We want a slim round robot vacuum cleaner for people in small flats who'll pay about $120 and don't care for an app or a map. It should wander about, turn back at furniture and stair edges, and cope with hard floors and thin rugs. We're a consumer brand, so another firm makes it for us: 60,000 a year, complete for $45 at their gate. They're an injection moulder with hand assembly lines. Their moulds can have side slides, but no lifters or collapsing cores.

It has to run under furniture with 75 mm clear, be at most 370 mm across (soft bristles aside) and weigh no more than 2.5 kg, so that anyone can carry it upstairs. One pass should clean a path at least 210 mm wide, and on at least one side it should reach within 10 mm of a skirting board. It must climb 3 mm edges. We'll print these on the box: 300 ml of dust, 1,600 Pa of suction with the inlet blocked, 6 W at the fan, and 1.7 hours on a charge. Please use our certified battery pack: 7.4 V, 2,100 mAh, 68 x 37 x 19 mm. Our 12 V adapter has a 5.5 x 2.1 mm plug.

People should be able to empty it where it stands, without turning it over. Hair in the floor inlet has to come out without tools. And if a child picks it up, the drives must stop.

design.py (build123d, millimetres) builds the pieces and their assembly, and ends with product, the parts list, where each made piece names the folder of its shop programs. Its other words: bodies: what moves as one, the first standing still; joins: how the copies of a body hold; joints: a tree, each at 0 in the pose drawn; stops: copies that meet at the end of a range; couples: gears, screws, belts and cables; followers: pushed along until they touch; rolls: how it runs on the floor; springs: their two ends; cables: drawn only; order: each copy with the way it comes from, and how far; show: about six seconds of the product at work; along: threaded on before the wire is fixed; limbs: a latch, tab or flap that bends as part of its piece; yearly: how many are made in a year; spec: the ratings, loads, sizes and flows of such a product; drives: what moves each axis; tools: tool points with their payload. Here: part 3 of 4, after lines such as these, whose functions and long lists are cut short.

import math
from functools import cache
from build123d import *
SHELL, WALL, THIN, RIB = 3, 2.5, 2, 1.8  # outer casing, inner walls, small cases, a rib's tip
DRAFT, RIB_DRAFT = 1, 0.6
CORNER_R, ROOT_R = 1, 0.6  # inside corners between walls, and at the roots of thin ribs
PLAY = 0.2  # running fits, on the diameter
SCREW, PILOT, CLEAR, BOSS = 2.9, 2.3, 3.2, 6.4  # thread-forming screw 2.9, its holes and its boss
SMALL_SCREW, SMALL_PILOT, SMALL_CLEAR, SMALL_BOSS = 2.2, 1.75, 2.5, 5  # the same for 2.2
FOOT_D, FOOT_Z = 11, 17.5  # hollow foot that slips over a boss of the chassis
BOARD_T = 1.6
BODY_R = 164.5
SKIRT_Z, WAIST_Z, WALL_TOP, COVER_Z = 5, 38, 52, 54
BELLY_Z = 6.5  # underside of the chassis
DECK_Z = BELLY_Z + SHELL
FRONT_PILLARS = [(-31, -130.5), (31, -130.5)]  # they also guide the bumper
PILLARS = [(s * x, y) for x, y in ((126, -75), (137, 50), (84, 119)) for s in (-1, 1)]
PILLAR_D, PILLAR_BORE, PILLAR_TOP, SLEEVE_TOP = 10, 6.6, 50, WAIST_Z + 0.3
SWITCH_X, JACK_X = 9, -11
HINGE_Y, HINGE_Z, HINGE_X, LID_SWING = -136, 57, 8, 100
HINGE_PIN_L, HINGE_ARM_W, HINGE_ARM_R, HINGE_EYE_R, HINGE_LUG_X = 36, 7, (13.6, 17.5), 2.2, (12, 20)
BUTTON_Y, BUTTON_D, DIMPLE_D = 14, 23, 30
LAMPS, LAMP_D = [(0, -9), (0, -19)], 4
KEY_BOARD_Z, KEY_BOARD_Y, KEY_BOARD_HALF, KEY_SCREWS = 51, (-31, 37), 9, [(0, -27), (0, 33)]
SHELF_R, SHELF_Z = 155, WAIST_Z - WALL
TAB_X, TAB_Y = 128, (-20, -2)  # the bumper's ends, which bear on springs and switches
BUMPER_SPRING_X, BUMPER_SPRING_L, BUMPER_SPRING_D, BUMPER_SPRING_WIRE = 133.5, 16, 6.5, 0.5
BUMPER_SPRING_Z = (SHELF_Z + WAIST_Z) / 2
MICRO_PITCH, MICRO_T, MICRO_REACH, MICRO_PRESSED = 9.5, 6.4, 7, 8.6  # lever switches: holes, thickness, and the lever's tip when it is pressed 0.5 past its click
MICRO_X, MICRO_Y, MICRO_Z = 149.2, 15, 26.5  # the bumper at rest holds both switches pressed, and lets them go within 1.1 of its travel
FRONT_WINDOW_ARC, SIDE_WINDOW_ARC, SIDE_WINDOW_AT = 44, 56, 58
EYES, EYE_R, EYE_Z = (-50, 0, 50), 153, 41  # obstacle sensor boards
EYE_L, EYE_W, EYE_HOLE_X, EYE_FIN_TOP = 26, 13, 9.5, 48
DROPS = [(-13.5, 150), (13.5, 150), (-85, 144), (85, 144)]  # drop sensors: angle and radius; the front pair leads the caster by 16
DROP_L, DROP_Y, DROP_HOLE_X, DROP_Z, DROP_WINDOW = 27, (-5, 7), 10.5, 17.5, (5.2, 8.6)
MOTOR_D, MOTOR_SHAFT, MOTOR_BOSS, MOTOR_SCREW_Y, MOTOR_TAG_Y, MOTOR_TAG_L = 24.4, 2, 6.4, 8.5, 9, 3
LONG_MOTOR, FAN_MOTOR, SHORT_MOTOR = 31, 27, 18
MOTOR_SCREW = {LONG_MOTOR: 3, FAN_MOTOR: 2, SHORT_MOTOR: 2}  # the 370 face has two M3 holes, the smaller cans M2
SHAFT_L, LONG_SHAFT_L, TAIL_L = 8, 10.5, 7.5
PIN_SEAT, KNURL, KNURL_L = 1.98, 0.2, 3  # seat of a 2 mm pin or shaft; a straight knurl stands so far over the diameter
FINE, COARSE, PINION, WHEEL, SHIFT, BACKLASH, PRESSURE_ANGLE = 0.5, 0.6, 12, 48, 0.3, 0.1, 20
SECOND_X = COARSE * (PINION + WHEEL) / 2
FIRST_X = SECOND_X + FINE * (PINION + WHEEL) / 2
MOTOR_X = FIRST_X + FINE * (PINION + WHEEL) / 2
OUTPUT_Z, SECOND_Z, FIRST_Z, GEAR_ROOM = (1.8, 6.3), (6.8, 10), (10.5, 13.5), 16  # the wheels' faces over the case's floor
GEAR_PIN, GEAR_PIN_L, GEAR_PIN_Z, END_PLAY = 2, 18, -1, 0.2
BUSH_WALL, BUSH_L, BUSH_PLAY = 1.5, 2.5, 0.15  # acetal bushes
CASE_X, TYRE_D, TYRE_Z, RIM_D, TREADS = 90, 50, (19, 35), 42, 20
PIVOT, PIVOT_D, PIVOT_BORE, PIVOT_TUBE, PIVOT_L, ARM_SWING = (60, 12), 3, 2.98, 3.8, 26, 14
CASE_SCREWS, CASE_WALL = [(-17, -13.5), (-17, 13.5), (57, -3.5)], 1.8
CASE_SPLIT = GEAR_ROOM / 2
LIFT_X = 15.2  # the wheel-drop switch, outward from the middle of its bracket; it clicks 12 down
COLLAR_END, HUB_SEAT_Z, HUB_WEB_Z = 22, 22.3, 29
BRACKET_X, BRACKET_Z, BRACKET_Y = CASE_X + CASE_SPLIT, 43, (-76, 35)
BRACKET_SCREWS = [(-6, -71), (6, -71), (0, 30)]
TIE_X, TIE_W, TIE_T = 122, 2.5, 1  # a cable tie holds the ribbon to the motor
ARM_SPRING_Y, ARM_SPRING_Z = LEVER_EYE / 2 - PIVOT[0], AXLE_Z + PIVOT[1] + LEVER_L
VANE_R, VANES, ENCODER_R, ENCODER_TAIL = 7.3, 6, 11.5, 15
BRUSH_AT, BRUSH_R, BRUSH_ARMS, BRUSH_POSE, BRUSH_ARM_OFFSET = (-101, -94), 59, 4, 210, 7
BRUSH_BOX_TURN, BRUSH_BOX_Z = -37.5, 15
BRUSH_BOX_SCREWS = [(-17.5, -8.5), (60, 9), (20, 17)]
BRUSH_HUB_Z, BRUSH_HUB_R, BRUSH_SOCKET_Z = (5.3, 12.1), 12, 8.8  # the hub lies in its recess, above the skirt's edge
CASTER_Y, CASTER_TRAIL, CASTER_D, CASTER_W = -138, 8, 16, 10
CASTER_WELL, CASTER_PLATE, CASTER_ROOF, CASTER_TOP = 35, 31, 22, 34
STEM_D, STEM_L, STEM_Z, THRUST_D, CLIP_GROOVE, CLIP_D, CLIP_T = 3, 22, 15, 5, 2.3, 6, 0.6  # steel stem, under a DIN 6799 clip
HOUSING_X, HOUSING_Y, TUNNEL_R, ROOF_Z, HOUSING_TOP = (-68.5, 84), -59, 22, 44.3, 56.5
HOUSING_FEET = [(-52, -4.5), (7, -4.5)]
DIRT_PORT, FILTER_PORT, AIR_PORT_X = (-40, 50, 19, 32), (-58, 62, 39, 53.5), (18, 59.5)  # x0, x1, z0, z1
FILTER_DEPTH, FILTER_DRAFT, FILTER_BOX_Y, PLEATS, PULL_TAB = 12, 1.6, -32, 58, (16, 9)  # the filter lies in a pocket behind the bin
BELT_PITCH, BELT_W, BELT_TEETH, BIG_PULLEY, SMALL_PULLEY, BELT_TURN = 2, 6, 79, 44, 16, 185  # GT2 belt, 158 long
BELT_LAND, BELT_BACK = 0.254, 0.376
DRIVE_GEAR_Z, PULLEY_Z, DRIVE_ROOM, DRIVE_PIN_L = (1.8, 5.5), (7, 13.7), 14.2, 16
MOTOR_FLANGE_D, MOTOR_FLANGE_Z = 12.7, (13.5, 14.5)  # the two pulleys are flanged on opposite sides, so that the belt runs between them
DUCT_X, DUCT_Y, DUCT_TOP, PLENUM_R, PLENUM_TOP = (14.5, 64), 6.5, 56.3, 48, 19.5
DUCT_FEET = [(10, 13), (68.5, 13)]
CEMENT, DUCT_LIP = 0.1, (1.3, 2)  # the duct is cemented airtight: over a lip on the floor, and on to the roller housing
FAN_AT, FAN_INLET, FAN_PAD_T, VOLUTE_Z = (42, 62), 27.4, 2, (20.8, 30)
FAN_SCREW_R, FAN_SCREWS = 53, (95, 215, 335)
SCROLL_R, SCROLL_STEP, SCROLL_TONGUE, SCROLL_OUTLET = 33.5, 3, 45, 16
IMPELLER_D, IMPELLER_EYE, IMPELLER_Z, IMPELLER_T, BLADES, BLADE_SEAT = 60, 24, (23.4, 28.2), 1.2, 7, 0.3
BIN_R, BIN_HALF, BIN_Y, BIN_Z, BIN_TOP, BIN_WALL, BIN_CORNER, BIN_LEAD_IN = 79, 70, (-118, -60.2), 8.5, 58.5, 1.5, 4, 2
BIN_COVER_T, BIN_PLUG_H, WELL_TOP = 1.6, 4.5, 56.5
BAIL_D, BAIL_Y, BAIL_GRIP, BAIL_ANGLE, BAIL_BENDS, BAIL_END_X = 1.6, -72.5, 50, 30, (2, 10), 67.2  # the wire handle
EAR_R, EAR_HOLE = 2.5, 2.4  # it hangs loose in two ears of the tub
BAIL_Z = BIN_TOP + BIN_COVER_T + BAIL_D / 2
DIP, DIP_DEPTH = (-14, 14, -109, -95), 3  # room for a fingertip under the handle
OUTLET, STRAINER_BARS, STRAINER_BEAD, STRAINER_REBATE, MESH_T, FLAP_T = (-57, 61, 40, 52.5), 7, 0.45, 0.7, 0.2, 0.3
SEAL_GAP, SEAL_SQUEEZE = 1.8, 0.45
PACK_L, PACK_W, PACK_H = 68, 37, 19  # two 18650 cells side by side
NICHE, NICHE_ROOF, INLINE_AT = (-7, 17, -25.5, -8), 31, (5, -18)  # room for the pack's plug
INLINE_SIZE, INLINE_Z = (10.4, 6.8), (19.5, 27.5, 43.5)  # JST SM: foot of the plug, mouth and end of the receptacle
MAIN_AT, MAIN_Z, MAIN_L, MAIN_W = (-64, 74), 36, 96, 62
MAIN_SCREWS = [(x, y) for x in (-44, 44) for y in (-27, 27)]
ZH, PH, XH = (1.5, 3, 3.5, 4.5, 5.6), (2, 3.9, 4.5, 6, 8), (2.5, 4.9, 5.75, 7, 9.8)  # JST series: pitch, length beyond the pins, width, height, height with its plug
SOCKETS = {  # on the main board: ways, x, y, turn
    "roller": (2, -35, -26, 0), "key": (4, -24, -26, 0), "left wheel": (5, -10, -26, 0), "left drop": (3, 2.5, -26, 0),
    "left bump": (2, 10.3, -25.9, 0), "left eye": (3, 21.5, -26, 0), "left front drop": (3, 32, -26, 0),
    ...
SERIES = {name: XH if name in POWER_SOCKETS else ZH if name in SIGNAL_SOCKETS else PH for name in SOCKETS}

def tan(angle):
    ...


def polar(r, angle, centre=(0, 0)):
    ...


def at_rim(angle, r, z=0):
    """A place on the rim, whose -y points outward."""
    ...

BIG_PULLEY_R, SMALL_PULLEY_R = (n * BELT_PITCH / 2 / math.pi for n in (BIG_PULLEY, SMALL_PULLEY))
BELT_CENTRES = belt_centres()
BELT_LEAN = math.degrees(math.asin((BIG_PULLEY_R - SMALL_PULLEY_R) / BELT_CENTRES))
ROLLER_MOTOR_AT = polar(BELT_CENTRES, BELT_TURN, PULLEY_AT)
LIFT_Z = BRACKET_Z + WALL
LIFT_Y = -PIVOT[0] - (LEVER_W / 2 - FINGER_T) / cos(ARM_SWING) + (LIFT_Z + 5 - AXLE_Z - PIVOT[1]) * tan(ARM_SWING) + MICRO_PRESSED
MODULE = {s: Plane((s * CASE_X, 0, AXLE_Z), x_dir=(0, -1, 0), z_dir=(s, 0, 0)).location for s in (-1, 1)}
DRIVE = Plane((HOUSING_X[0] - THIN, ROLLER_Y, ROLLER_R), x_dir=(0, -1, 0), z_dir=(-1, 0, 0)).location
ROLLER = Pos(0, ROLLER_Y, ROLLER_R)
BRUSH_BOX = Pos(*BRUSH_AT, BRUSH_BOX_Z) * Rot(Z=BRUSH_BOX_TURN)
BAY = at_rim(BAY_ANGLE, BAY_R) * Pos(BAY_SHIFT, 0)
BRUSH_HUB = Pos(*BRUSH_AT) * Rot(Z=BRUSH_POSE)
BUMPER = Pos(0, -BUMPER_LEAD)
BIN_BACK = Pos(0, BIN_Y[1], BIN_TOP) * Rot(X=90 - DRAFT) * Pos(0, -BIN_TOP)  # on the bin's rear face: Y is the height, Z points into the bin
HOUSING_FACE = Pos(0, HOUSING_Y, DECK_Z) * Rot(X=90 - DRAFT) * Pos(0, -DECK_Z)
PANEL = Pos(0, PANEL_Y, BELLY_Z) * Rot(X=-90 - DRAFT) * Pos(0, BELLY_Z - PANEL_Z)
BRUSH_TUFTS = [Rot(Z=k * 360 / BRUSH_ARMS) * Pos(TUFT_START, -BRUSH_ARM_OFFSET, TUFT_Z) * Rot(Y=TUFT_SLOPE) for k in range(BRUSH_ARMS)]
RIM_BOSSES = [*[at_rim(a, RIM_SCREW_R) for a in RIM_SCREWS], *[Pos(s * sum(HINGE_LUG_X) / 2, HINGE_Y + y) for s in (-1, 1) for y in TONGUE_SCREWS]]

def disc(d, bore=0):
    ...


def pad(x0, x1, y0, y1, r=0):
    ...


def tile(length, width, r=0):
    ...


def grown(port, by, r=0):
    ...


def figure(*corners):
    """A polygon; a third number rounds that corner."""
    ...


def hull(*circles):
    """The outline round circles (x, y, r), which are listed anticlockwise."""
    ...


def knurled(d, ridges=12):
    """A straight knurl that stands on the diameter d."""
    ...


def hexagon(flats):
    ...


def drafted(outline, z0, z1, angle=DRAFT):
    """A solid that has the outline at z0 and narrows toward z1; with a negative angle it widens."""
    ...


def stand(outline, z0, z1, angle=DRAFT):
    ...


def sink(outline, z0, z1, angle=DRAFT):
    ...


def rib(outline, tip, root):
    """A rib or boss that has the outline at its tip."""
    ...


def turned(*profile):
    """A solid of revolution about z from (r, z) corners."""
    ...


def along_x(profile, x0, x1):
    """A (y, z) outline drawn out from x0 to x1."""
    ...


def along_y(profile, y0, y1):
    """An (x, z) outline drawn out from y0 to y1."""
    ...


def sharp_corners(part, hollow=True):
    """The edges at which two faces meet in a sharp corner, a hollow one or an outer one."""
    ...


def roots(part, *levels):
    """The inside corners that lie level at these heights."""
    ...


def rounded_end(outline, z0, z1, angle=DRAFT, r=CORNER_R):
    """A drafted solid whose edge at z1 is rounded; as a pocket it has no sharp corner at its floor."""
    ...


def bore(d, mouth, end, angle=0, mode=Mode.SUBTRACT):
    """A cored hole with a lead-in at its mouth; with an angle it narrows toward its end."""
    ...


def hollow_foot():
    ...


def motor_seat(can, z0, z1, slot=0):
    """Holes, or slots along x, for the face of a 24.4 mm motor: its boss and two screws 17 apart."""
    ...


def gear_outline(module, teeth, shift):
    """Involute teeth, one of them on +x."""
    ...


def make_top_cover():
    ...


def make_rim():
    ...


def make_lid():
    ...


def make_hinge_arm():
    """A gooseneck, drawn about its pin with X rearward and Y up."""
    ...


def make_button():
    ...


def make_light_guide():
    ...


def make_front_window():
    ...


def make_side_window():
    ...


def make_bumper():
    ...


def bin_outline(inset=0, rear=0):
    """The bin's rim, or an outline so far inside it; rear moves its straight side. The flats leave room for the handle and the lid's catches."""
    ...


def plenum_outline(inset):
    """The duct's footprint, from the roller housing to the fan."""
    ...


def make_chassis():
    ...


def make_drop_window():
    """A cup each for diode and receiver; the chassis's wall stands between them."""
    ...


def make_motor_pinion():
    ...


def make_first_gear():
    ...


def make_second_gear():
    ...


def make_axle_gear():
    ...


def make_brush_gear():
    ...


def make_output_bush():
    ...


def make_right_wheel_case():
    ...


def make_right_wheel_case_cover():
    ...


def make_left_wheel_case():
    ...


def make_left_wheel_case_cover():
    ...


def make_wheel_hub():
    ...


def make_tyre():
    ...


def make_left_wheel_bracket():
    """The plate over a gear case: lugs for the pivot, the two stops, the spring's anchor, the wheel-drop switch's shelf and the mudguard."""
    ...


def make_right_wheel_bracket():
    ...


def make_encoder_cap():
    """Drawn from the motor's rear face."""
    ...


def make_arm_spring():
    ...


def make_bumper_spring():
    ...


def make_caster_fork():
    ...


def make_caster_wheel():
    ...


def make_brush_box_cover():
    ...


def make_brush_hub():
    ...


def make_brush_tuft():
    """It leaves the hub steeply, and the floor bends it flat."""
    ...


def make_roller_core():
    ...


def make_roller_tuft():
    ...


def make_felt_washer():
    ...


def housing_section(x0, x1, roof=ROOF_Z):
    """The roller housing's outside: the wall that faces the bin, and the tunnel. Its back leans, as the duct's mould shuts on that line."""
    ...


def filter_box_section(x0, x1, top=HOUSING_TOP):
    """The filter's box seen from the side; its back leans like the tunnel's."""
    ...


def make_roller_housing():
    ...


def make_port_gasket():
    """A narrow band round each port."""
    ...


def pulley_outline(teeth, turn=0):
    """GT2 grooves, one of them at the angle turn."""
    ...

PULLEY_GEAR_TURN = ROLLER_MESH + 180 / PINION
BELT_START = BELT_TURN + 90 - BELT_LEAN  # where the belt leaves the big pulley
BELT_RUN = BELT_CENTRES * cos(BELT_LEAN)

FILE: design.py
def make_pulley_gear():
    with BuildPart() as gear:
        stand(gear_outline(FINE, PINION, SHIFT), DRIVE_GEAR_Z[0], PULLEY_Z[0] - 1, 0)
        stand(disc(2 * BIG_PULLEY_R + 2), PULLEY_Z[0] - 1, PULLEY_Z[0], 0)
        stand(pulley_outline(BIG_PULLEY, BELT_START + 180 / BIG_PULLEY - PULLEY_GEAR_TURN), *PULLEY_Z, 0)
        sink(disc(2 * BIG_PULLEY_R - 5.4), PULLEY_Z[1], PULLEY_Z[0] + 0.6)
        rib(disc(5.2), PULLEY_Z[1] - 1.7 - END_PLAY, PULLEY_Z[0])
        fillet(roots(gear.part, PULLEY_Z[0] + 0.6), CORNER_R)
        bore(GEAR_PIN + PLAY, DRIVE_GEAR_Z[0], PULLEY_Z[1])
    return gear.part


def make_motor_pulley():
    with BuildPart() as pulley:
        rib(disc(5.6), 0.5, PULLEY_Z[0] - END_PLAY)
        stand(pulley_outline(SMALL_PULLEY), PULLEY_Z[0] - END_PLAY, MOTOR_FLANGE_Z[0], 0)
        stand(disc(MOTOR_FLANGE_D), *MOTOR_FLANGE_Z, 0)
        sink(disc(4.6), MOTOR_FLANGE_Z[1], LONG_SHAFT_L - THIN)
        bore(PIN_SEAT, 0.5, PULLEY_Z[1])
    return pulley.part


def belt_point(s, out):
    """The point s along the belt from the top of the big pulley, and so far outside the pitch line."""
    big, small = BIG_PULLEY_R, SMALL_PULLEY_R
    top, wrap = 90 - BELT_LEAN, small * math.radians(180 - 2 * BELT_LEAN)
    if s < BELT_RUN:
        return polar(s, -BELT_LEAN, polar(big + out, top))
    if s < BELT_RUN + wrap:
        return polar(small + out, top - math.degrees((s - BELT_RUN) / small), (BELT_CENTRES, 0))
    if s < 2 * BELT_RUN + wrap:
        return polar(s - BELT_RUN - wrap, 180 + BELT_LEAN, polar(small + out, -top, (BELT_CENTRES, 0)))
    return polar(big + out, -top - math.degrees((s - 2 * BELT_RUN - wrap) / big))


def make_belt():
    tooth = [(-0.62, 0), (-0.42, 0.48), (0, 0.7), (0.42, 0.48), (0.62, 0)]
    inside = [belt_point((k + 0.5) * BELT_PITCH + s, -BELT_LAND - depth) for k in range(BELT_TEETH) for s, depth in tooth]
    with BuildPart() as belt:
        stand(hull((0, 0, BIG_PULLEY_R + BELT_BACK), (BELT_CENTRES, 0, SMALL_PULLEY_R + BELT_BACK)), 0, BELT_W, 0)
        sink(figure(*inside), 0, BELT_W, 0)
    return belt.part


# Duct and fan

def duct_body(inset):
    x0, x1 = DUCT_X[0] + inset, DUCT_X[1] - inset
    with BuildPart() as body:
        add(rounded_end(pad(x0, x1, FILTER_BOX_Y - 10 - inset, DUCT_Y - inset, 5.5 - inset), DECK_Z, DUCT_TOP - inset, r=SHELL / 2))
        add(rounded_end(plenum_outline(inset), DECK_Z, PLENUM_TOP - inset, r=SHELL / 2))
    return body.part


def duct_saddle():
    """What the duct sits on, with room for the cement."""
    with BuildPart() as saddle:
        add(Pos(0, CEMENT) * housing_section(0, BODY_R, ROOF_Z + CEMENT))
        add(Pos(0, CEMENT) * filter_box_section(0, BODY_R, HOUSING_TOP + 1))
        fillet(sharp_corners(saddle.part).sort_by(Axis.Y)[-1], CORNER_R)
    return saddle.part


def make_air_duct():
    with BuildPart() as duct:
        add(duct_body(0))
        with Locations(*DUCT_FEET):
            hollow_foot()
        add(duct_body(SHELL), mode=Mode.SUBTRACT)
        add(duct_saddle(), mode=Mode.SUBTRACT)
        with Locations(FAN_AT):
            sink(disc(FAN_INLET), PLENUM_TOP - SHELL, PLENUM_TOP)
            with PolarLocations(PLENUM_R - 14, 3, 90):
                rib(tile(16, RIB), DECK_Z, PLENUM_TOP - SHELL)  # vanes that carry the fan's seat
        fillet(roots(duct.part, PLENUM_TOP - SHELL), ROOT_R)
    return duct.part


def make_fan_pad():
    with BuildPart() as foam:
        stand(disc(2 * PLENUM_R - 1, FAN_INLET + 2), 0, FAN_PAD_T, 0)
    return foam.part


def scroll_outline():
    """The volute's wall: four quarter circles that grow by a step each, and a straight outlet."""
    half = SCROLL_STEP / 2
    centres = [(-half, half), (-half, -half), (half, -half), (half, half)]
    with BuildSketch() as wall:
        with BuildLine():
            ends = []
            for side in (-0.7, 0.7):
                arcs = [CenterArc(c, SCROLL_R + k * SCROLL_STEP + side, max(90 * k, SCROLL_TONGUE), 90 * k + 90 - max(90 * k, SCROLL_TONGUE)) for k, c in enumerate(centres)]
                outlet = Line(arcs[-1] @ 1, arcs[-1] @ 1 + (0, SCROLL_OUTLET))
                ends.append((arcs[0] @ 0, outlet @ 1))
            for a, b in zip(*ends):
                Line(a, b)
        make_face()
    return wall.sketch


def make_volute():
    bottom, roof = VOLUTE_Z
    with BuildPart() as volute:
        with BuildSketch(mode=Mode.PRIVATE) as plate:
            Circle(PLENUM_R + 1)
            for angle in FAN_SCREWS:
                add(hull((*polar(FAN_SCREW_R, angle), 4), (*polar(PLENUM_R - 6, angle), 8)))
        stand(plate.sketch, roof, roof + THIN, 0)
        rib(scroll_outline(), bottom, roof)
        fillet(roots(volute.part, roof), ROOT_R)
        stand(disc(MOTOR_D + 3.4, MOTOR_D + 0.4), roof + THIN, roof + THIN + 5)  # the motor's pocket
        for angle in FAN_SCREWS:
            stand(Rot(Z=angle) * pad(MOTOR_D / 2 + 1, FAN_SCREW_R - 5, -0.7, 0.7), roof + THIN, roof + THIN + 3)
            sink(Pos(*polar(FAN_SCREW_R, angle)) * disc(CLEAR), roof, roof + THIN, 0)
        fillet(roots(volute.part, roof + THIN), ROOT_R)
        motor_seat(FAN_MOTOR, roof + THIN, roof)
    return volute.part


def blade_outline(width):
    with BuildSketch() as blade:
        with BuildLine(mode=Mode.PRIVATE):
            spine = ThreePointArc(polar(IMPELLER_EYE / 2 + 3, 0), polar(22, -30), polar(IMPELLER_D / 2 - 1.6, -52))
        SlotArc(spine, width)
    return blade.sketch


def make_impeller():
    (tips, back), r, eye, dish = IMPELLER_Z, IMPELLER_D / 2, IMPELLER_EYE / 2 - 0.8, 1.8
    with BuildPart() as impeller:
        add(turned((0, back - dish), (eye, back - dish, ROOT_R + IMPELLER_T), (eye + 2, back, ROOT_R), (r, back), (r, back + IMPELLER_T),
                   (eye + 1.5, back + IMPELLER_T, ROOT_R + IMPELLER_T), (eye - 0.5, back + IMPELLER_T - dish, ROOT_R), (0, back + IMPELLER_T - dish)))
        with PolarLocations(0, BLADES):
            stand(blade_outline(1), tips - BLADE_SEAT, back, -1.5)
        rib(disc(5.4), VOLUTE_Z[1] + THIN - LONG_SHAFT_L, back - dish)
        stand(disc(5.4), back - 1, back + IMPELLER_T)
        fillet(sharp_corners(impeller.part), ROOT_R)
        bore(PIN_SEAT, back + IMPELLER_T, VOLUTE_Z[1] + THIN - LONG_SHAFT_L)
    return impeller.part


def make_impeller_shroud():
    top, r, eye, neck = IMPELLER_Z[0], IMPELLER_D / 2, IMPELLER_EYE / 2, PLENUM_TOP - THIN + 0.5
    with BuildPart() as shroud:
        add(turned((eye - 0.1, top, 1.2), (r, top), (r, top - IMPELLER_T), (eye + 1.3, top - IMPELLER_T), (eye + 1.1, neck), (eye - 0.2, neck)))
        with PolarLocations(0, BLADES):  # grooves in which the blades are welded
            sink(blade_outline(1.1), top, top - BLADE_SEAT, 0)
    return shroud.part


# Dust bin

def bin_ports():
    """Inlet and outlet; the strainer's beads snap into the outlet's rebate."""
    rebate = drafted(grown(OUTLET, STRAINER_REBATE, 2 + STRAINER_REBATE), -1, STRAINER_REBATE, 0)
    return [BIN_BACK * rebate, *[BIN_BACK * drafted(grown(port, 0, 2), -1, 2 * BIN_WALL, 0) for port in (DIRT_PORT, OUTLET)]]


def bin_lead_in(inset):
    """What is taken off the rear bottom edge, so that it slips past the gasket."""
    y, z = BIN_Y[1] - (BIN_TOP - BIN_Z) * tan(DRAFT) - inset, BIN_Z + inset
    return along_x(figure((y - BIN_LEAD_IN - 0.5, z - 1), (y + 1, z - 1), (y + 1, z + 2 * BIN_LEAD_IN + 2)), -BIN_R, BIN_R)


def make_bin():
    with BuildPart() as room:
        add(rounded_end(bin_outline(BIN_WALL), BIN_TOP, BIN_Z + BIN_WALL, r=BIN_WALL / 2))
        add(Pos(Z=-0.7) * bin_lead_in(BIN_WALL), mode=Mode.SUBTRACT)
        fillet(room.faces().sort_by(Axis.Z)[0].edges().sort_by(Axis.Y)[-1], BIN_WALL / 2)
    with BuildPart() as tub:
        add(rounded_end(bin_outline(), BIN_TOP, BIN_Z, r=1.5 * BIN_WALL))
        add([bin_lead_in(0), room.part, *bin_ports()], mode=Mode.SUBTRACT)
        with BuildSketch(mode=Mode.PRIVATE) as ear:
            add(figure((BAIL_Y - EAR_R - 0.1, BIN_TOP), (BAIL_Y + EAR_R + 0.1, BIN_TOP), (BAIL_Y + EAR_R, BAIL_Z + EAR_R, EAR_R - 0.1), (BAIL_Y - EAR_R, BAIL_Z + EAR_R, EAR_R - 0.1)))
            add(Pos(BAIL_Y, BAIL_Z) * disc(EAR_HOLE), mode=Mode.SUBTRACT)
        for x in (-BIN_HALF, BIN_HALF - BIN_WALL):
            add(along_x(ear.sketch, x, x + BIN_WALL))
    return tub.part


def bail_corners():
    """From one end of the wire to the other: a stub in each ear, a hairpin round it, and the grip."""
    apex = BIN_HALF + PLAY + BAIL_BENDS[0] / tan(BAIL_ANGLE / 2)
    half = [(BAIL_END_X, BAIL_Y), (apex, BAIL_Y), (BAIL_GRIP / 2, BAIL_Y - (apex - BAIL_GRIP / 2) * tan(BAIL_ANGLE))]
    return [(x, y, BAIL_Z) for x, y in (*half, *[(-x, y) for x, y in half[::-1]])]


def make_bail():
    corners = bail_corners()
    with BuildPart() as bail:
        with BuildLine() as wire:
            FilletPolyline(*corners, radius=(*BAIL_BENDS, *BAIL_BENDS[::-1]))
        with BuildSketch(Plane(corners[0], z_dir=(1, 0, 0))):
            Circle(BAIL_D / 2)
        sweep(path=wire.wire())
    return bail.part


@cache
def make_bin_cover():
    top = BIN_TOP + BIN_COVER_T
    with BuildPart() as cover:
        stand(bin_outline() + Pos(0, BIN_Y[0]) * tile(7, 6, 1.5), BIN_TOP, top)  # a thumb peels it off by the tab
        stand(bin_outline(BIN_WALL + SEAL_GAP) - bin_outline(BIN_WALL + SEAL_GAP + 1.3), BIN_TOP, BIN_TOP - BIN_PLUG_H)
        stand(grown(DIP, BIN_WALL, 6.5), BIN_TOP, top - DIP_DEPTH - BIN_WALL, 5)
        sink(grown(DIP, 0, 5), top, top - DIP_DEPTH, 5)
        for s in (-1, 1):  # the tub's ears and the bail's ends lie in these notches
            sink(pad(s * (BAIL_END_X - PLAY), s * BIN_R, BAIL_Y - EAR_R - 0.4, BAIL_Y + EAR_R + 0.4), BIN_TOP, top, 0)
    return cover.part


def make_bin_seal():
    with BuildPart() as seal:
        stand(bin_outline(BIN_WALL - SEAL_SQUEEZE), BIN_TOP, BIN_TOP - 1, 0)
        stand(bin_outline(BIN_WALL - SEAL_SQUEEZE), BIN_TOP - 1, BIN_TOP - 3, 25)
        sink(bin_outline(BIN_WALL + SEAL_GAP + 0.5), BIN_TOP, BIN_TOP - 3, 0)
        add(make_bin_cover(), mode=Mode.SUBTRACT)
    return seal.part


def make_strainer():
    """A grille that carries the mesh; it snaps into the bin's outlet from within. Z points into the bin."""
    x0, x1, y0, y1 = OUTLET
    top, pitch = BIN_WALL + 1, (x1 - x0 - 1.4) / (STRAINER_BARS + 1)
    with BuildPart() as grille:
        stand(grown(OUTLET, -0.05, 2), 0, BIN_WALL, 0)
        for y, s in ((y0 + 0.05, -1), (y1 - 0.05, 1)):
            add(along_x(figure((y, 0), (y + s * STRAINER_BEAD, STRAINER_BEAD), (y + s * STRAINER_BEAD, STRAINER_REBATE), (y, STRAINER_REBATE)), (x0 + x1) / 2 - 30, (x0 + x1) / 2 + 30))
        stand(grown(OUTLET, 1.5, 3), BIN_WALL, top, 0)
        with Locations(((x0 + x1) / 2, (y0 + y1) / 2)):
            with GridLocations(pitch, 0, STRAINER_BARS + 1, 1):
                sink(tile(pitch - 1.2, y1 - y0 - 2.4, 1), 0, top, 0)
    return grille.part


def make_strainer_mesh():
    with BuildPart() as mesh:
        stand(grown(OUTLET, 1.2, 3), 0, MESH_T, 0)
    return mesh.part


def make_filter():
    """Z points out of its pocket; the tab by which it is pulled out lies folded over its face."""
    x0, x1, y0, y1 = FILTER_PORT
    left, step, middle = x0 + 0.9, (x1 - x0 - 1.8) / (2 * PLEATS), (x0 + x1) / 2
    fold = [(left + k * step, 0.2 - FILTER_DEPTH if k % 2 else -3.2) for k in range(2 * PLEATS + 1)]
    with BuildPart() as element:
        stand(grown(FILTER_PORT, 0.02, 1), 0, -FILTER_DEPTH, FILTER_DRAFT)
        sink(grown(FILTER_PORT, -1), 0, -FILTER_DEPTH, 0)
        extrude(Plane.XZ.offset(-y0 - 0.9) * figure(*fold, *[(x, z + 3) for x, z in fold[::-1]]), y1 - y0 - 1.8, dir=(0, 1, 0))
        tab = figure((y0 + 0.4, 0), (y0 + 0.9, 0), (y0 + 0.9, 0.3), (y0 + PULL_TAB[1], 1.1), (y0 + PULL_TAB[1], 1.4), (y0 + 0.4, 0.6))
        add(along_x(tab, middle - PULL_TAB[0] / 2, middle + PULL_TAB[0] / 2))
    return element.part


def make_inlet_flap():
    x0, x1, y0, y1 = DIRT_PORT
    with BuildPart() as film:
        stand(pad(x0 - 2, x1 + 2, y0 - 2, y1 + 4.5, 2), 0, FLAP_T, 0)
    return film.part


# Boards, bare

def board(outline, holes):
    with BuildPart() as bare:
        stand(outline, 0, BOARD_T, 0)
        for x, y, d in holes:
            sink(Pos(x, y) * disc(d), 0, BOARD_T, 0)
    return bare.part


def make_main_board():
    return board(tile(MAIN_L, MAIN_W, 3), [(x, y, CLEAR) for x, y in MAIN_SCREWS])


def make_key_board():
    return board(pad(-KEY_BOARD_HALF, KEY_BOARD_HALF, *KEY_BOARD_Y, 2), [(x, y, SMALL_CLEAR) for x, y in KEY_SCREWS])


def make_obstacle_board():
    return board(tile(EYE_L, EYE_W, 2) - pad(-1.1, 1.1, -EYE_W, -0.6, 1), [(s * EYE_HOLE_X, 0, SMALL_CLEAR) for s in (-1, 1)])


def make_drop_board():
    return board(pad(-DROP_L / 2, DROP_L / 2, *DROP_Y, 2), [(s * DROP_HOLE_X, 0, SMALL_CLEAR) for s in (-1, 1)])


def make_encoder_board():
    half = [(ENCODER_R - 4, ENCODER_R, 4), (-4, ENCODER_R, 4), (-ENCODER_TAIL - 2.5, 7, 2)]
    outline = figure(*half, *[(x, -y, r) for x, y, r in half[::-1]])
    return board(outline, [(0, 0, MOTOR_BOSS + 0.4), (0, -MOTOR_TAG_Y, 2), (0, MOTOR_TAG_Y, 2)])


# Bought parts

@cache
def make_screw(d, length, pointed=True):
    """A pan-head screw with a cross recess: thread-forming, or ISO 7045."""
    head, high = (1.9 * d, 0.83 * d) if pointed else (1.6 * d + 0.8, 0.8 * d)
    tip, point = (0.1 * d, 0.8 * d) if pointed else (0.38 * d, 0.12 * d)
    with BuildPart() as screw:
        add(turned((0, -length), (tip, -length), (d / 2, point - length), (d / 2, 0), (head / 2, 0), (head / 2, high, 0.45 * d), (0, high)))
        sink(tile(d, d / 4) + tile(d / 4, d), high, high * 0.4, 0)
    return screw.part


@cache
def make_pin(d, length):
    with BuildPart() as pin:
        stand(disc(d), 0, length, 0)
        chamfer(pin.edges().filter_by(GeomType.CIRCLE), d / 10)
    return pin.part


def make_knurled_pin(d, length, start):
    with BuildPart() as pin:
        add(make_pin(d, length))
        stand(knurled(d), start + 0.4, start + KNURL_L - 0.4, 0)
    return pin.part


def make_cable_tie():
    """Drawn round a wheel motor and, toward -x, its ribbon; its head lies on the far side, clear of the bracket."""
    def loop(out):
        return hull((0, 0, MOTOR_D / 2 + out), (-MOTOR_D / 2 - 0.7, 2, 0.6 + out), (-MOTOR_D / 2 - 0.7, -2, 0.6 + out))

    with BuildPart() as tie:
        stand(loop(TIE_T), -TIE_W / 2, TIE_W / 2, 0)
        stand(Pos(MOTOR_D / 2 + 1.8, 0) * tile(3.6, 5, 0.5), -2.35, 2.35, 0)
        sink(loop(0), -3, 3, 0)
    return tie.part


def make_caster_stem():
    groove = CASTER_TOP + END_PLAY - STEM_Z
    with BuildPart() as stem:
        add(make_knurled_pin(STEM_D, STEM_L, 2))
        sink(disc(STEM_D + 1, CLIP_GROOVE), groove, groove + CLIP_T + 0.05, 0)
    return stem.part


def make_clip():
    with BuildPart() as clip:
        stand(disc(CLIP_D, CLIP_GROOVE), 0, CLIP_T, 0)
        sink(figure((0, 0.95), (0, -0.95), (1, -0.95), (CLIP_D / 2, -2), (CLIP_D / 2, 2), (1, 0.95)), 0, CLIP_T, 0)
    return clip.part

@cache
def make_motor(length):
    """The face lies on z = 0, the can behind it."""
    with BuildPart() as motor:
        add(turned((0, 1.5), (MOTOR_BOSS / 2, 1.5), (MOTOR_BOSS / 2, 0), (MOTOR_D / 2, 0, 0.9), (MOTOR_D / 2, 2.5 - length), (MOTOR_D / 2 - 0.4, 2.5 - length),
                   (MOTOR_D / 2 - 0.4, -length), (MOTOR_BOSS / 2, -length), (MOTOR_BOSS / 2, -length - 2), (0, -length - 2)))
        sink(disc(MOTOR_SHAFT + 0.04), 2, -length - 2, 0)
        with Locations((0, -MOTOR_SCREW_Y), (0, MOTOR_SCREW_Y)):
            sink(disc(MOTOR_SCREW[length]), 0, -3, 0)
        with Locations((0, -MOTOR_TAG_Y), (0, MOTOR_TAG_Y)):
            stand(tile(1.9, 0.4), -length, -length - MOTOR_TAG_L, 0)
    return motor.part


@cache
def make_motor_shaft(ahead, behind):
    with BuildPart() as shaft:
        stand(disc(MOTOR_SHAFT), -behind, ahead, 0)
        chamfer(shaft.edges().filter_by(GeomType.CIRCLE), 0.2)
        stand(knurled(MOTOR_SHAFT), ahead - 1, ahead - 1 - KNURL_L, 0)
        if behind > LONG_MOTOR:
            stand(knurled(MOTOR_SHAFT), 0.7 - behind, 0.7 - behind + KNURL_L, 0)
    return shaft.part


def make_light_gate():
    with BuildPart() as gate:
        stand(tile(6, 4.2), 0, 4.6, 0)
        sink(tile(2.6, 5), 1.2, 4.6, 0)
    return gate.part


def make_battery():
    with BuildPart() as pack:
        extrude(Plane.YZ * Pos(0, PACK_W / 2) * tile(PACK_H, PACK_W, PACK_H / 2 - 0.5), PACK_L / 2, both=True)
    return pack.part


def make_inline_socket():
    (length, width), (_, mouth, end), panel = INLINE_SIZE, INLINE_Z, NICHE_ROOF + THIN
    with BuildPart() as socket:
        stand(tile(length, width), mouth, end, 0)
        stand(tile(length + 2.6, width), NICHE_ROOF - 1, NICHE_ROOF, 0)
        for s in (-1, 1):  # ears that snap behind the panel
            add(along_y(figure((s * length / 2, panel), (s * (length / 2 + 0.6), panel), (s * length / 2, panel + 4)), -1.5, 1.5))
        sink(tile(length - 2, width - 2), mouth, mouth + 8, 0)
    return socket.part


def make_inline_plug():
    (length, width), (foot, mouth, _) = INLINE_SIZE, INLINE_Z
    with BuildPart() as plug:
        stand(tile(length - 2.1, width - 2.1), foot, mouth + 8, 0)
        stand(tile(length, width), foot, foot + 2, 0)
    return plug.part


def make_jack():
    with BuildPart() as jack:
        add(turned((0, -13), (3.25, -13), (3.25, -8), (4, -8), (4, 0), (5, 0), (5, 2), (2.9, 2), (2.9, -7), (1, -7), (1, 1), (0, 1)))
    return jack.part


def make_jack_nut():
    with BuildPart() as nut:
        stand(hexagon(13), 0, 4, 0)
        sink(disc(8), 0, 4, 0)
    return nut.part


@cache
def make_socket(ways, series=PH):
    pitch, ends, width, height, _ = series
    length = pitch * (ways - 1) + ends
    with BuildPart() as socket:
        stand(tile(length, width), 0, height, 0)
        sink(tile(length - 1, width - 1), height, 1.5, 0)
        sink(pad(-0.8, 0.8, 0, width), height, 2.5, 0)  # keyway
    return socket.part


@cache
def make_plug(ways, series=PH):
    pitch, ends, width, height, top = series
    length = pitch * (ways - 1) + ends
    with BuildPart() as plug:
        stand(tile(length - 1.1, width - 1.1), 1.5, height, 0)
        stand(pad(-0.7, 0.7, 0, width / 2 - 0.05), 2.5, height, 0)
        stand(tile(length, width), height, top, 0)
    return plug.part


TACT_SWITCH_W = 6  # body, both ways
TACT_SWITCH_H = 5  # height of the button's top over the board
TACT_SWITCH_HB = 3.5  # height of the body over the board
TACT_SWITCH_BUTTON = 3.5  # button diameter
TACT_SWITCH_RIM = 5  # height of the button's round part; below H if a square head for a cap stands on it
TACT_SWITCH_SQ = 0.0  # side of the square head, 0 if none
TACT_SWITCH_PX = 8  # terminals apart along x, middle of hole or pad
TACT_SWITCH_PY = 4.5  # terminals apart along y
TACT_SWITCH_LEG = 0.7  # terminal width
TACT_SWITCH_PIN = 0  # terminal length below the board's top, 0 for surface mount
TACT_SWITCH_SPAN = 9  # width over the terminals


def make_tact_switch_body():
    side, pin = TACT_SWITCH_W / 2, TACT_SWITCH_PX / 2
    leg = [(side - 0.3, 1), (side - 0.3, 1.3), (side + 0.7, 1.3), (side + 0.7, 0.3), (TACT_SWITCH_SPAN / 2, 0.3), (TACT_SWITCH_SPAN / 2, 0), (side + 0.4, 0), (side + 0.4, 1)]
    if TACT_SWITCH_PIN:  # kinked, so that it holds in the board until it is soldered
        leg = [(side - 0.3, 1), (side - 0.3, 1.3), (pin + 0.15, 1.3), (pin + 0.15, 0), (TACT_SWITCH_SPAN / 2, -1), (pin + 0.15, -2), (pin + 0.1, -TACT_SWITCH_PIN),
               (pin - 0.1, -TACT_SWITCH_PIN), (pin - 0.15, -2), (TACT_SWITCH_SPAN / 2 - 0.3, -1), (pin - 0.15, 0), (pin - 0.15, 1)]
    with BuildPart() as body:
        with Locations((0, 0, (TACT_SWITCH_HB - 0.4) / 2)):
            Box(TACT_SWITCH_W, TACT_SWITCH_W, TACT_SWITCH_HB - 0.4)
        with Locations((0, 0, TACT_SWITCH_HB - 0.2)):
            Box(TACT_SWITCH_W - 0.3, TACT_SWITCH_W - 0.3, 0.4)  # the steel cover
        with Locations(*[(s * 0.38 * TACT_SWITCH_W, t * 0.38 * TACT_SWITCH_W, TACT_SWITCH_HB + 0.1) for s in (-1, 1) for t in (-1, 1)]):
            Cylinder(0.07 * TACT_SWITCH_W, 0.2)  # the pegs that rivet it on
        with Locations((0, 0, TACT_SWITCH_HB)):
            Cylinder(TACT_SWITCH_BUTTON / 2 + 0.1, 2.6, mode=Mode.SUBTRACT)
        for y in (-TACT_SWITCH_PY / 2, TACT_SWITCH_PY / 2):
            with BuildSketch(Plane.XZ.offset(y)):
                with BuildLine():
                    Polyline(*leg, close=True)
                make_face()
                mirror(about=Plane.YZ)
            extrude(amount=TACT_SWITCH_LEG / 2, both=True)
    return body.part


def make_tact_switch_button():
    with BuildPart() as button:
        with Locations((0, 0, TACT_SWITCH_HB - 0.8)):
            Cylinder(TACT_SWITCH_BUTTON / 2, TACT_SWITCH_RIM - TACT_SWITCH_HB + 0.8, align=(Align.CENTER, Align.CENTER, Align.MIN))
        chamfer(button.faces().sort_by(Axis.Z)[-1].edges(), 0.15)
        if TACT_SWITCH_SQ:
            with Locations((0, 0, (TACT_SWITCH_RIM + TACT_SWITCH_H) / 2)):
                Box(TACT_SWITCH_SQ, TACT_SWITCH_SQ, TACT_SWITCH_H - TACT_SWITCH_RIM)  # a cap presses onto it
    return button.part


SUB_MICROSWITCH_L = 19.8  # case length
SUB_MICROSWITCH_H = 10.2  # case height
SUB_MICROSWITCH_T = 6.4  # case thickness
SUB_MICROSWITCH_BELOW = 2.9  # mounting holes above the case's foot
SUB_MICROSWITCH_PITCH = 9.5  # between the mounting holes
SUB_MICROSWITCH_HOLE = 2.35  # mounting hole
SUB_MICROSWITCH_PX = -2.5  # plunger from the middle, along x
SUB_MICROSWITCH_PD = 2  # plunger diameter
SUB_MICROSWITCH_TX = [-8, 0.8, 8]  # terminals along x: common, normally open, normally closed
SUB_MICROSWITCH_TERM_W = 3.2  # terminal width
SUB_MICROSWITCH_TERM_L = 6.4  # terminal length
SUB_MICROSWITCH_TERM_T = 0.5  # terminal thickness
SUB_MICROSWITCH_EYE = 1.6  # hole in the terminal, 0 for none
SUB_MICROSWITCH_HX = -8.6  # lever's hinge along x
SUB_MICROSWITCH_HY = 7.6  # lever's hinge above the mounting holes
SUB_MICROSWITCH_REACH = 16  # lever's length from its hinge
SUB_MICROSWITCH_LIFT = 12.5  # lever's slope when it is free
SUB_MICROSWITCH_SWING = 10.5  # from free to its stop
SUB_MICROSWITCH_WIDE = 3.6  # lever width


def make_sub_microswitch_case():
    top = SUB_MICROSWITCH_H - SUB_MICROSWITCH_BELOW
    with BuildPart() as case:
        with Locations((0, top - SUB_MICROSWITCH_H / 2, SUB_MICROSWITCH_T / 2)):
            Box(SUB_MICROSWITCH_L, SUB_MICROSWITCH_H, SUB_MICROSWITCH_T)
        chamfer(case.edges().filter_by(Axis.Z), 0.4)
        with Locations((-SUB_MICROSWITCH_PITCH / 2, 0, SUB_MICROSWITCH_T / 2), (SUB_MICROSWITCH_PITCH / 2, 0, SUB_MICROSWITCH_T / 2)):
            Cylinder(SUB_MICROSWITCH_HOLE / 2, SUB_MICROSWITCH_T, mode=Mode.SUBTRACT)
        with Locations(Location((SUB_MICROSWITCH_PX, top - 1, SUB_MICROSWITCH_T / 2), (90, 0, 0))):
            Box(SUB_MICROSWITCH_PD + 0.9, SUB_MICROSWITCH_PD + 0.1, 2.8, mode=Mode.SUBTRACT)  # the plunger's guide
        with Locations((SUB_MICROSWITCH_HX, SUB_MICROSWITCH_HY, SUB_MICROSWITCH_T / 2)):
            Cylinder(0.65, SUB_MICROSWITCH_WIDE + 0.2, mode=Mode.SUBTRACT)  # groove for the lever's hinge
        with BuildSketch(Plane.XY.offset(SUB_MICROSWITCH_T - 1.2)):
            with Locations((0, top - SUB_MICROSWITCH_H / 2)):
                Rectangle(SUB_MICROSWITCH_L, SUB_MICROSWITCH_H)
                Rectangle(SUB_MICROSWITCH_L - 0.4, SUB_MICROSWITCH_H - 0.4, mode=Mode.SUBTRACT)
        extrude(amount=0.15, mode=Mode.SUBTRACT)  # joint of case and cover
    return case.part


def make_sub_microswitch_plunger():
    """The lever, free, and the plunger that follows it."""
    under = (SUB_MICROSWITCH_PX - SUB_MICROSWITCH_HX) * tan(SUB_MICROSWITCH_LIFT) + SUB_MICROSWITCH_HY - 0.1
    foot = SUB_MICROSWITCH_H - SUB_MICROSWITCH_BELOW - 1
    with BuildPart() as lever:
        with Locations(Location((SUB_MICROSWITCH_HX, SUB_MICROSWITCH_HY, SUB_MICROSWITCH_T / 2), (0, 0, SUB_MICROSWITCH_LIFT))):
            Cylinder(0.6, SUB_MICROSWITCH_WIDE)  # rolled end, the hinge
            with Locations((SUB_MICROSWITCH_REACH / 2, 0, 0)):
                Box(SUB_MICROSWITCH_REACH, 0.3, SUB_MICROSWITCH_WIDE)
        with Locations(Location((SUB_MICROSWITCH_PX, (under + foot) / 2, SUB_MICROSWITCH_T / 2), (90, 0, 0))):
            Cylinder(SUB_MICROSWITCH_PD / 2, under - foot)
    return lever.part


def make_sub_microswitch_terminals():
    with BuildPart() as tabs:
        with Locations(*[(x, -SUB_MICROSWITCH_BELOW - SUB_MICROSWITCH_TERM_L / 2, SUB_MICROSWITCH_T / 2) for x in SUB_MICROSWITCH_TX]):
            Box(SUB_MICROSWITCH_TERM_T, SUB_MICROSWITCH_TERM_L, SUB_MICROSWITCH_TERM_W)
        if SUB_MICROSWITCH_EYE:
            with Locations(*[Location((x, -SUB_MICROSWITCH_BELOW - SUB_MICROSWITCH_TERM_L + 2.2, SUB_MICROSWITCH_T / 2), (0, 90, 0)) for x in SUB_MICROSWITCH_TX]):
                Cylinder(SUB_MICROSWITCH_EYE / 2, 2, mode=Mode.SUBTRACT)
    return tabs.part


ROCKER_SWITCH_L = 15  # rim length, in front of the panel
ROCKER_SWITCH_W = 10.5  # rim width
ROCKER_SWITCH_RIM = 1.5  # rim thickness
ROCKER_SWITCH_CUT_L = 13.5  # cut-out length
ROCKER_SWITCH_CUT_W = 8.5  # cut-out width
ROCKER_SWITCH_PANEL_MIN = 0.8  # thinnest panel
ROCKER_SWITCH_PANEL_MAX = 2  # thickest panel
ROCKER_SWITCH_DEPTH = 10.5  # body depth behind the panel's front, without the tabs
ROCKER_SWITCH_TILT = 11  # tilt of the rocker to either side
ROCKER_SWITCH_TAB_W = 2.8  # width of the push-on tabs
ROCKER_SWITCH_TAB_L = 6  # length of the tabs
ROCKER_SWITCH_TABS = [[0, 0], [5, 0]]  # tabs' places, x and y


def make_rocker_switch_housing():
    with BuildPart() as housing:
        with Locations((0, 0, ROCKER_SWITCH_RIM / 2)):
            Box(ROCKER_SWITCH_L, ROCKER_SWITCH_W, ROCKER_SWITCH_RIM)
        fillet(housing.edges().filter_by(Axis.Z), 1)
        chamfer(housing.faces().sort_by(Axis.Z)[-1].edges(), 0.5)
        with Locations((0, 0, -ROCKER_SWITCH_DEPTH / 2)):
            Box(ROCKER_SWITCH_CUT_L - 0.3, ROCKER_SWITCH_CUT_W - 0.3, ROCKER_SWITCH_DEPTH)
        with BuildSketch(Plane.XZ):  # snap wedges at both ends; their slopes take every panel thickness
            end = ROCKER_SWITCH_CUT_L / 2 - 0.2
            Polygon((end, -ROCKER_SWITCH_PANEL_MIN), (end + 0.75, -ROCKER_SWITCH_PANEL_MAX - 0.4), (end, -ROCKER_SWITCH_DEPTH * 0.65), align=None)
            mirror(about=Plane.YZ)
        extrude(amount=ROCKER_SWITCH_CUT_W * 0.22, both=True)
        with Locations((0, 0, -2.5 - ROCKER_SWITCH_L / 10)):  # well for the rocker
            Box(ROCKER_SWITCH_CUT_L - 2.3, ROCKER_SWITCH_CUT_W - 1.7, ROCKER_SWITCH_L, align=(Align.CENTER, Align.CENTER, Align.MIN), mode=Mode.SUBTRACT)
        with Locations(Location((0, 0, ROCKER_SWITCH_RIM / 2), (90, 0, 0))):
            Cylinder(0.65, ROCKER_SWITCH_CUT_W - 0.8, mode=Mode.SUBTRACT)  # the rocker's pivots snap in here
        with Locations(*[(x, y, -ROCKER_SWITCH_DEPTH - ROCKER_SWITCH_TAB_L / 2) for x, y in ROCKER_SWITCH_TABS]):
            Box(0.8, ROCKER_SWITCH_TAB_W, ROCKER_SWITCH_TAB_L)
        with Locations(*[Location((x, y, -ROCKER_SWITCH_DEPTH - ROCKER_SWITCH_TAB_L * 0.6), (0, 90, 0)) for x, y in ROCKER_SWITCH_TABS]):
            Cylinder(ROCKER_SWITCH_TAB_W / 7, 2, mode=Mode.SUBTRACT)
    return housing.part


def make_rocker_switch_rocker():
    r, slope = ROCKER_SWITCH_CUT_L / 2 - 1.3, math.tan(math.radians(ROCKER_SWITCH_TILT))
    top = ROCKER_SWITCH_RIM / 2 + 0.3  # height of the V's bottom above the pivot
    with BuildPart() as level:
        with BuildSketch(Plane.XZ):
            Circle(r)
            Polygon((0, top), (r, top + r * slope), (r, -2), (-r, -2), (-r, top + r * slope), align=None, mode=Mode.INTERSECT)
        extrude(amount=ROCKER_SWITCH_CUT_W / 2 - 1, both=True)
        with Locations(Location((0, 0, 0), (90, 0, 0))):
            Cylinder(0.6, ROCKER_SWITCH_CUT_W - 0.9)
        with BuildSketch(Plane(Location((0.55 * r, 0, top + 0.55 * r * slope), (0, -ROCKER_SWITCH_TILT, 0)))):
            Rectangle(r * 0.4, 0.6)  # I: on
        extrude(amount=-0.2, mode=Mode.SUBTRACT)
        with BuildSketch(Plane(Location((-0.55 * r, 0, top + 0.55 * r * slope), (0, ROCKER_SWITCH_TILT, 0)))):
            Circle(r * 0.2)  # O: off
            Circle(r * 0.2 - 0.5, mode=Mode.SUBTRACT)
        extrude(amount=-0.2, mode=Mode.SUBTRACT)
    with BuildPart() as rocker:
        with Locations(Location((0, 0, ROCKER_SWITCH_RIM / 2), (0, -ROCKER_SWITCH_TILT, 0))):
            add(level.part)
    return rocker.part


# Places

FLIP = Rot(Y=180)
BOTH = (-1, 1)
TRAINS = [MODULE[-1], MODULE[1], BRUSH_BOX]  # right wheel, left wheel, corner brush
FLOOR_BUSH_Z, OUTER_BUSH_Z = OUTPUT_Z[0] - END_PLAY - BUSH_L, (COLLAR_END - BUSH_L, COLLAR_END - BUSH_L, FIRST_Z[1] + END_PLAY)
MESHED = Rot(Z=180 / PINION)
TRAIN_MOTOR = Pos(MOTOR_X, 0, GEAR_ROOM + THIN) * FLIP
MOTOR_REAR = Pos(MOTOR_X, 0, GEAR_ROOM + THIN + LONG_MOTOR)
ROLLER_MOTOR = DRIVE * Pos(*ROLLER_MOTOR_AT, -THIN)
FAN = Pos(*FAN_AT)
FAN_MOTOR_AT = FAN * Pos(Z=VOLUTE_Z[1] + THIN) * FLIP
BRUSH_MOTOR = BRUSH_BOX * TRAIN_MOTOR
LONG_MOTORS = [*[MODULE[s] * TRAIN_MOTOR for s in BOTH], ROLLER_MOTOR]
CASTER = Pos(0, CASTER_Y)
CASTER_AXLE = CASTER * Pos(0, CASTER_TRAIL, CASTER_D / 2) * Rot(Y=90)
HINGE = Plane((0, HINGE_Y, HINGE_Z), x_dir=(0, 1, 0), z_dir=(1, 0, 0)).location
MAIN = Pos(*MAIN_AT, MAIN_Z)
SOCKET_AT = {name: MAIN * Pos(x, y, BOARD_T) * Rot(Z=turn) for name, (ways, x, y, turn) in SOCKETS.items()}
EYE_AT = [BUMPER * at_rim(a, EYE_R, EYE_Z) for a in EYES]
DROP_AT = [at_rim(a, r, DROP_Z + BOARD_T) * FLIP for a, r in DROPS]
TURNED_OVER = Pos(Z=MICRO_T) * FLIP  # the switches of the two sides lie as mirror images, with the levers' tips inboard
MICRO_AT = {s: Pos(s * MICRO_X, MICRO_Y, MICRO_Z) * (TURNED_OVER if s > 0 else Location()) for s in BOTH}
LIFT_AT = {s: Pos(s * (BRACKET_X + LIFT_X), LIFT_Y, LIFT_Z) * Rot(Z=180) * (TURNED_OVER if s < 0 else Location()) for s in BOTH}
LEVER_HINGE = Pos(SUB_MICROSWITCH_HX, SUB_MICROSWITCH_HY, MICRO_T / 2)
LEVER_TURN = SUB_MICROSWITCH_LIFT - math.degrees(math.asin((MICRO_PRESSED - 0.2 - SUB_MICROSWITCH_HY) / SUB_MICROSWITCH_REACH))
LEVER_PRESSED = LEVER_HINGE * Rot(Z=-LEVER_TURN) * LEVER_HINGE.inverse()
TACT = Pos(0, BUTTON_Y, KEY_BOARD_Z + BOARD_T)
SWITCH, JACK = PANEL * Pos(SWITCH_X, 0), PANEL * Pos(JACK_X, 0)
PACK, INLINE = BAY * Pos(Z=BELLY_Z + THIN), BAY * Pos(*INLINE_AT)
TIE_AT = {s: MODULE[s] * Pos(MOTOR_X, 0, TIE_X - CASE_X) * Rot(X=90 + 90 * s) for s in BOTH}
SMALL_PULLEY_TURN = BELT_START - math.degrees((BELT_PITCH / 2 - BELT_RUN % BELT_PITCH) / SMALL_PULLEY_R)
EYE_PADS, DROP_PADS, KEY_PADS, ENCODER_PADS = (0, 4.3), (0, 5), (-6.5, 28), (-ENCODER_TAIL, 0)  # where the leads are soldered in


def sockets(ways):
    return [name for name, socket in SOCKETS.items() if socket[0] == ways and SERIES[name] == PH]


if __name__ == "__main__":
    screw, long_screw = make_screw(SCREW, 9.5), make_screw(SCREW, 13)
    small_screw, case_screw, switch_screw = (make_screw(SMALL_SCREW, length) for length in (6.5, 9.5, 13))
    motor_screw, small_motor_screw = (make_screw(MOTOR_SCREW[can], 4, pointed=False) for can in (LONG_MOTOR, SHORT_MOTOR))
    side_window, hinge_arm, light_guide, bumper_spring = make_side_window(), make_hinge_arm(), make_light_guide(), make_bumper_spring()
    pinion, first_gear, second_gear, axle_gear = make_motor_pinion(), make_first_gear(), make_second_gear(), make_axle_gear()
    tyre, output_bush, arm_spring, encoder_cap = make_tyre(), make_output_bush(), make_arm_spring(), make_encoder_cap()
    cable_tie, pivot_pin = make_cable_tie(), make_knurled_pin(PIVOT_D, PIVOT_L, 0)
    encoder_board, obstacle_board, drop_board, drop_window = make_encoder_board(), make_obstacle_board(), make_drop_board(), make_drop_window()
    brush_tuft, roller_tuft, felt, gate = make_brush_tuft(), make_roller_tuft(), make_felt_washer(), make_light_gate()
    microswitch, plunger, terminals = make_sub_microswitch_case(), make_sub_microswitch_plunger(), make_sub_microswitch_terminals()
    assembly = Compound(children=[
        Location() * make_chassis(),  # Chassis-1
        Location() * make_top_cover(),  # Top cover-1
        Location() * make_rim(),  # Rim-1
        *[Pos(x, y, PILLAR_TOP - WALL) * FLIP * screw for x, y in PILLARS],  # Cover screw
        *[Pos(x, y, SHELF_Z - WALL) * FLIP * long_screw for x, y in FRONT_PILLARS],  # Front screw
        *[place * Pos(Z=WALL_TOP) * FLIP * small_screw for place in RIM_BOSSES],  # Rim screw
        Location() * make_lid(),  # Lid-1
        *[HINGE * Pos(Z=s * HINGE_X) * hinge_arm for s in BOTH],  # Hinge arm
        HINGE * Pos(Z=-HINGE_PIN_L / 2) * make_pin(GEAR_PIN, HINGE_PIN_L),  # Hinge pin-1
        Pos(0, BUTTON_Y) * make_button(),  # Button-1
        *[Pos(x, y) * light_guide for x, y in LAMPS],  # Light guide
        Pos(Z=KEY_BOARD_Z) * make_key_board(),  # Key board-1
        TACT * make_tact_switch_body(),  # Tactile switch-1
        TACT * make_tact_switch_button(),  # Tactile plunger-1
        *[Pos(x, y, KEY_BOARD_Z) * FLIP * small_screw for x, y in KEY_SCREWS],  # Key board screw

        Location() * make_bumper(),  # Bumper-1
        BUMPER * make_front_window(),  # Front window-1
        *[BUMPER * Rot(Z=s * SIDE_WINDOW_AT) * side_window for s in BOTH],  # Side window
        *[place * obstacle_board for place in EYE_AT],  # Obstacle board
        *[place * Pos(EYE_HOLE_X, 0, BOARD_T) * small_screw for place in EYE_AT],  # Obstacle board screw
        *[Pos(s * BUMPER_SPRING_X, TAB_Y[1], BUMPER_SPRING_Z) * Rot(X=-90) * bumper_spring for s in BOTH],  # Bumper spring
        *[place * microswitch for place in (*MICRO_AT.values(), *LIFT_AT.values())],  # Microswitch
        *[place * plunger for place in (*[MICRO_AT[s] * LEVER_PRESSED for s in BOTH], *LIFT_AT.values())],  # Microswitch plunger
        *[place * terminals for place in (*MICRO_AT.values(), *LIFT_AT.values())],  # Microswitch terminals
        *[Pos(s * MICRO_X + x * MICRO_PITCH / 2, MICRO_Y, MICRO_Z + MICRO_T) * switch_screw for s in BOTH for x in BOTH],  # Microswitch screw
        *[Pos(s * (BRACKET_X + LIFT_X + MICRO_PITCH / 2), LIFT_Y, LIFT_Z + MICRO_T) * switch_screw for s in BOTH],  # Lift switch screw
        *[at_rim(a, r) * drop_window for a, r in DROPS],  # Drop window
        *[place * drop_board for place in DROP_AT],  # Drop board
        *[place * Pos(DROP_HOLE_X, 0) * FLIP * small_screw for place in DROP_AT],  # Drop board screw

        MODULE[-1] * make_right_wheel_case(),  # Right wheel case-1
        MODULE[-1] * make_right_wheel_case_cover(),  # Right wheel case cover-1
        MODULE[1] * make_left_wheel_case(),  # Left wheel case-1
        MODULE[1] * make_left_wheel_case_cover(),  # Left wheel case cover-1
        *[MODULE[s] * Pos(x, -s * y, CASE_SPLIT - THIN) * FLIP * case_screw for s in BOTH for x, y in CASE_SCREWS],  # Case screw
        *[MODULE[s] * TRAIN_MOTOR * make_motor(LONG_MOTOR) for s in BOTH],  # Wheel motor
        *[MODULE[s] * TRAIN_MOTOR * make_motor_shaft(SHAFT_L, LONG_MOTOR + TAIL_L) for s in BOTH],  # Wheel motor shaft
        *[motor * Pos(0, y * MOTOR_SCREW_Y, THIN) * motor_screw for motor in LONG_MOTORS for y in BOTH],  # Motor screw
        *[motor * Pos(0, y * MOTOR_SCREW_Y, THIN) * small_motor_screw for motor in (BRUSH_MOTOR, FAN_MOTOR_AT) for y in BOTH],  # Small motor screw
        *[train * Pos(MOTOR_X, 0) * MESHED * pinion for train in TRAINS],  # Motor pinion
        *[train * Pos(FIRST_X, 0) * MESHED * first_gear for train in TRAINS],  # First gear
        *[train * Pos(SECOND_X, 0) * MESHED * second_gear for train in TRAINS],  # Second gear
        *[train * Pos(x, 0, GEAR_PIN_Z) * make_pin(GEAR_PIN, GEAR_PIN_L) for train in TRAINS for x in (SECOND_X, FIRST_X)],  # Gear pin
        *[train * Pos(Z=z) * output_bush for train, outer in zip(TRAINS, OUTER_BUSH_Z) for z in (FLOOR_BUSH_Z, outer)],  # Output bush
        *[MODULE[s] * axle_gear for s in BOTH],  # Axle gear
        *[MODULE[s] * make_wheel_hub() for s in BOTH],  # Wheel hub
        *[MODULE[s] * tyre for s in BOTH],  # Tyre
        *[MODULE[s] * Pos(Z=HUB_WEB_Z + THIN) * screw for s in BOTH],  # Wheel screw
        *[MODULE[s] * MOTOR_REAR * encoder_board for s in BOTH],  # Encoder board
        *[MODULE[s] * MOTOR_REAR * Pos(-VANE_R, 0, BOARD_T) * gate for s in BOTH],  # Light gate
        *[MODULE[s] * MOTOR_REAR * encoder_cap for s in BOTH],  # Encoder cap
        *[TIE_AT[s] * cable_tie for s in BOTH],  # Cable tie
        Pos(-BRACKET_X, 0) * make_right_wheel_bracket(),  # Right wheel bracket-1
        Pos(BRACKET_X, 0) * make_left_wheel_bracket(),  # Left wheel bracket-1
        *[MODULE[s] * Pos(PIVOT[0], -s * PIVOT[1], CASE_SPLIT - PIVOT_L / 2) * pivot_pin for s in BOTH],  # Pivot pin
        *[Pos(s * BRACKET_X, ARM_SPRING_Y, ARM_SPRING_Z) * Rot(X=-90) * arm_spring for s in BOTH],  # Suspension spring
        *[Pos(s * BRACKET_X + x, y, BRACKET_Z + WALL) * screw for s in BOTH for x, y in BRACKET_SCREWS],  # Bracket screw

        CASTER * make_caster_fork(),  # Caster fork-1
        CASTER_AXLE * make_caster_wheel(),  # Caster wheel-1
        CASTER_AXLE * Pos(Z=-DRIVE_PIN_L / 2) * make_knurled_pin(GEAR_PIN, DRIVE_PIN_L, DRIVE_PIN_L - KNURL_L),  # Caster pin-1
        CASTER * Pos(Z=STEM_Z) * make_caster_stem(),  # Caster stem-1
        CASTER * Pos(Z=CASTER_TOP + END_PLAY) * make_clip(),  # Caster clip-1

        BRUSH_BOX * make_brush_box_cover(),  # Brush box cover-1
        *[BRUSH_BOX * Pos(x, y, GEAR_ROOM + THIN) * case_screw for x, y in BRUSH_BOX_SCREWS],  # Brush box screw
        BRUSH_MOTOR * make_motor(SHORT_MOTOR),  # Brush motor-1
        BRUSH_MOTOR * make_motor_shaft(SHAFT_L, SHORT_MOTOR),  # Brush motor shaft-1
        BRUSH_BOX * Rot(Z=BRUSH_POSE - BRUSH_BOX_TURN) * make_brush_gear(),  # Brush gear-1
        BRUSH_HUB * make_brush_hub(),  # Brush hub-1
        *[BRUSH_HUB * place * brush_tuft for place in BRUSH_TUFTS],  # Brush tuft
        BRUSH_HUB * Pos(Z=BRUSH_SOCKET_Z - 1.6) * FLIP * small_screw,  # Brush screw-1

        Location() * make_roller_housing(),  # Roller housing-1
        *[Pos(x, y, FOOT_Z + THIN) * screw for x, y in HOUSING_FEET],  # Housing screw
        HOUSING_FACE * make_port_gasket(),  # Port gasket-1
        HOUSING_FACE * make_filter(),  # Filter-1
        ROLLER * make_roller_core(),  # Roller core-1
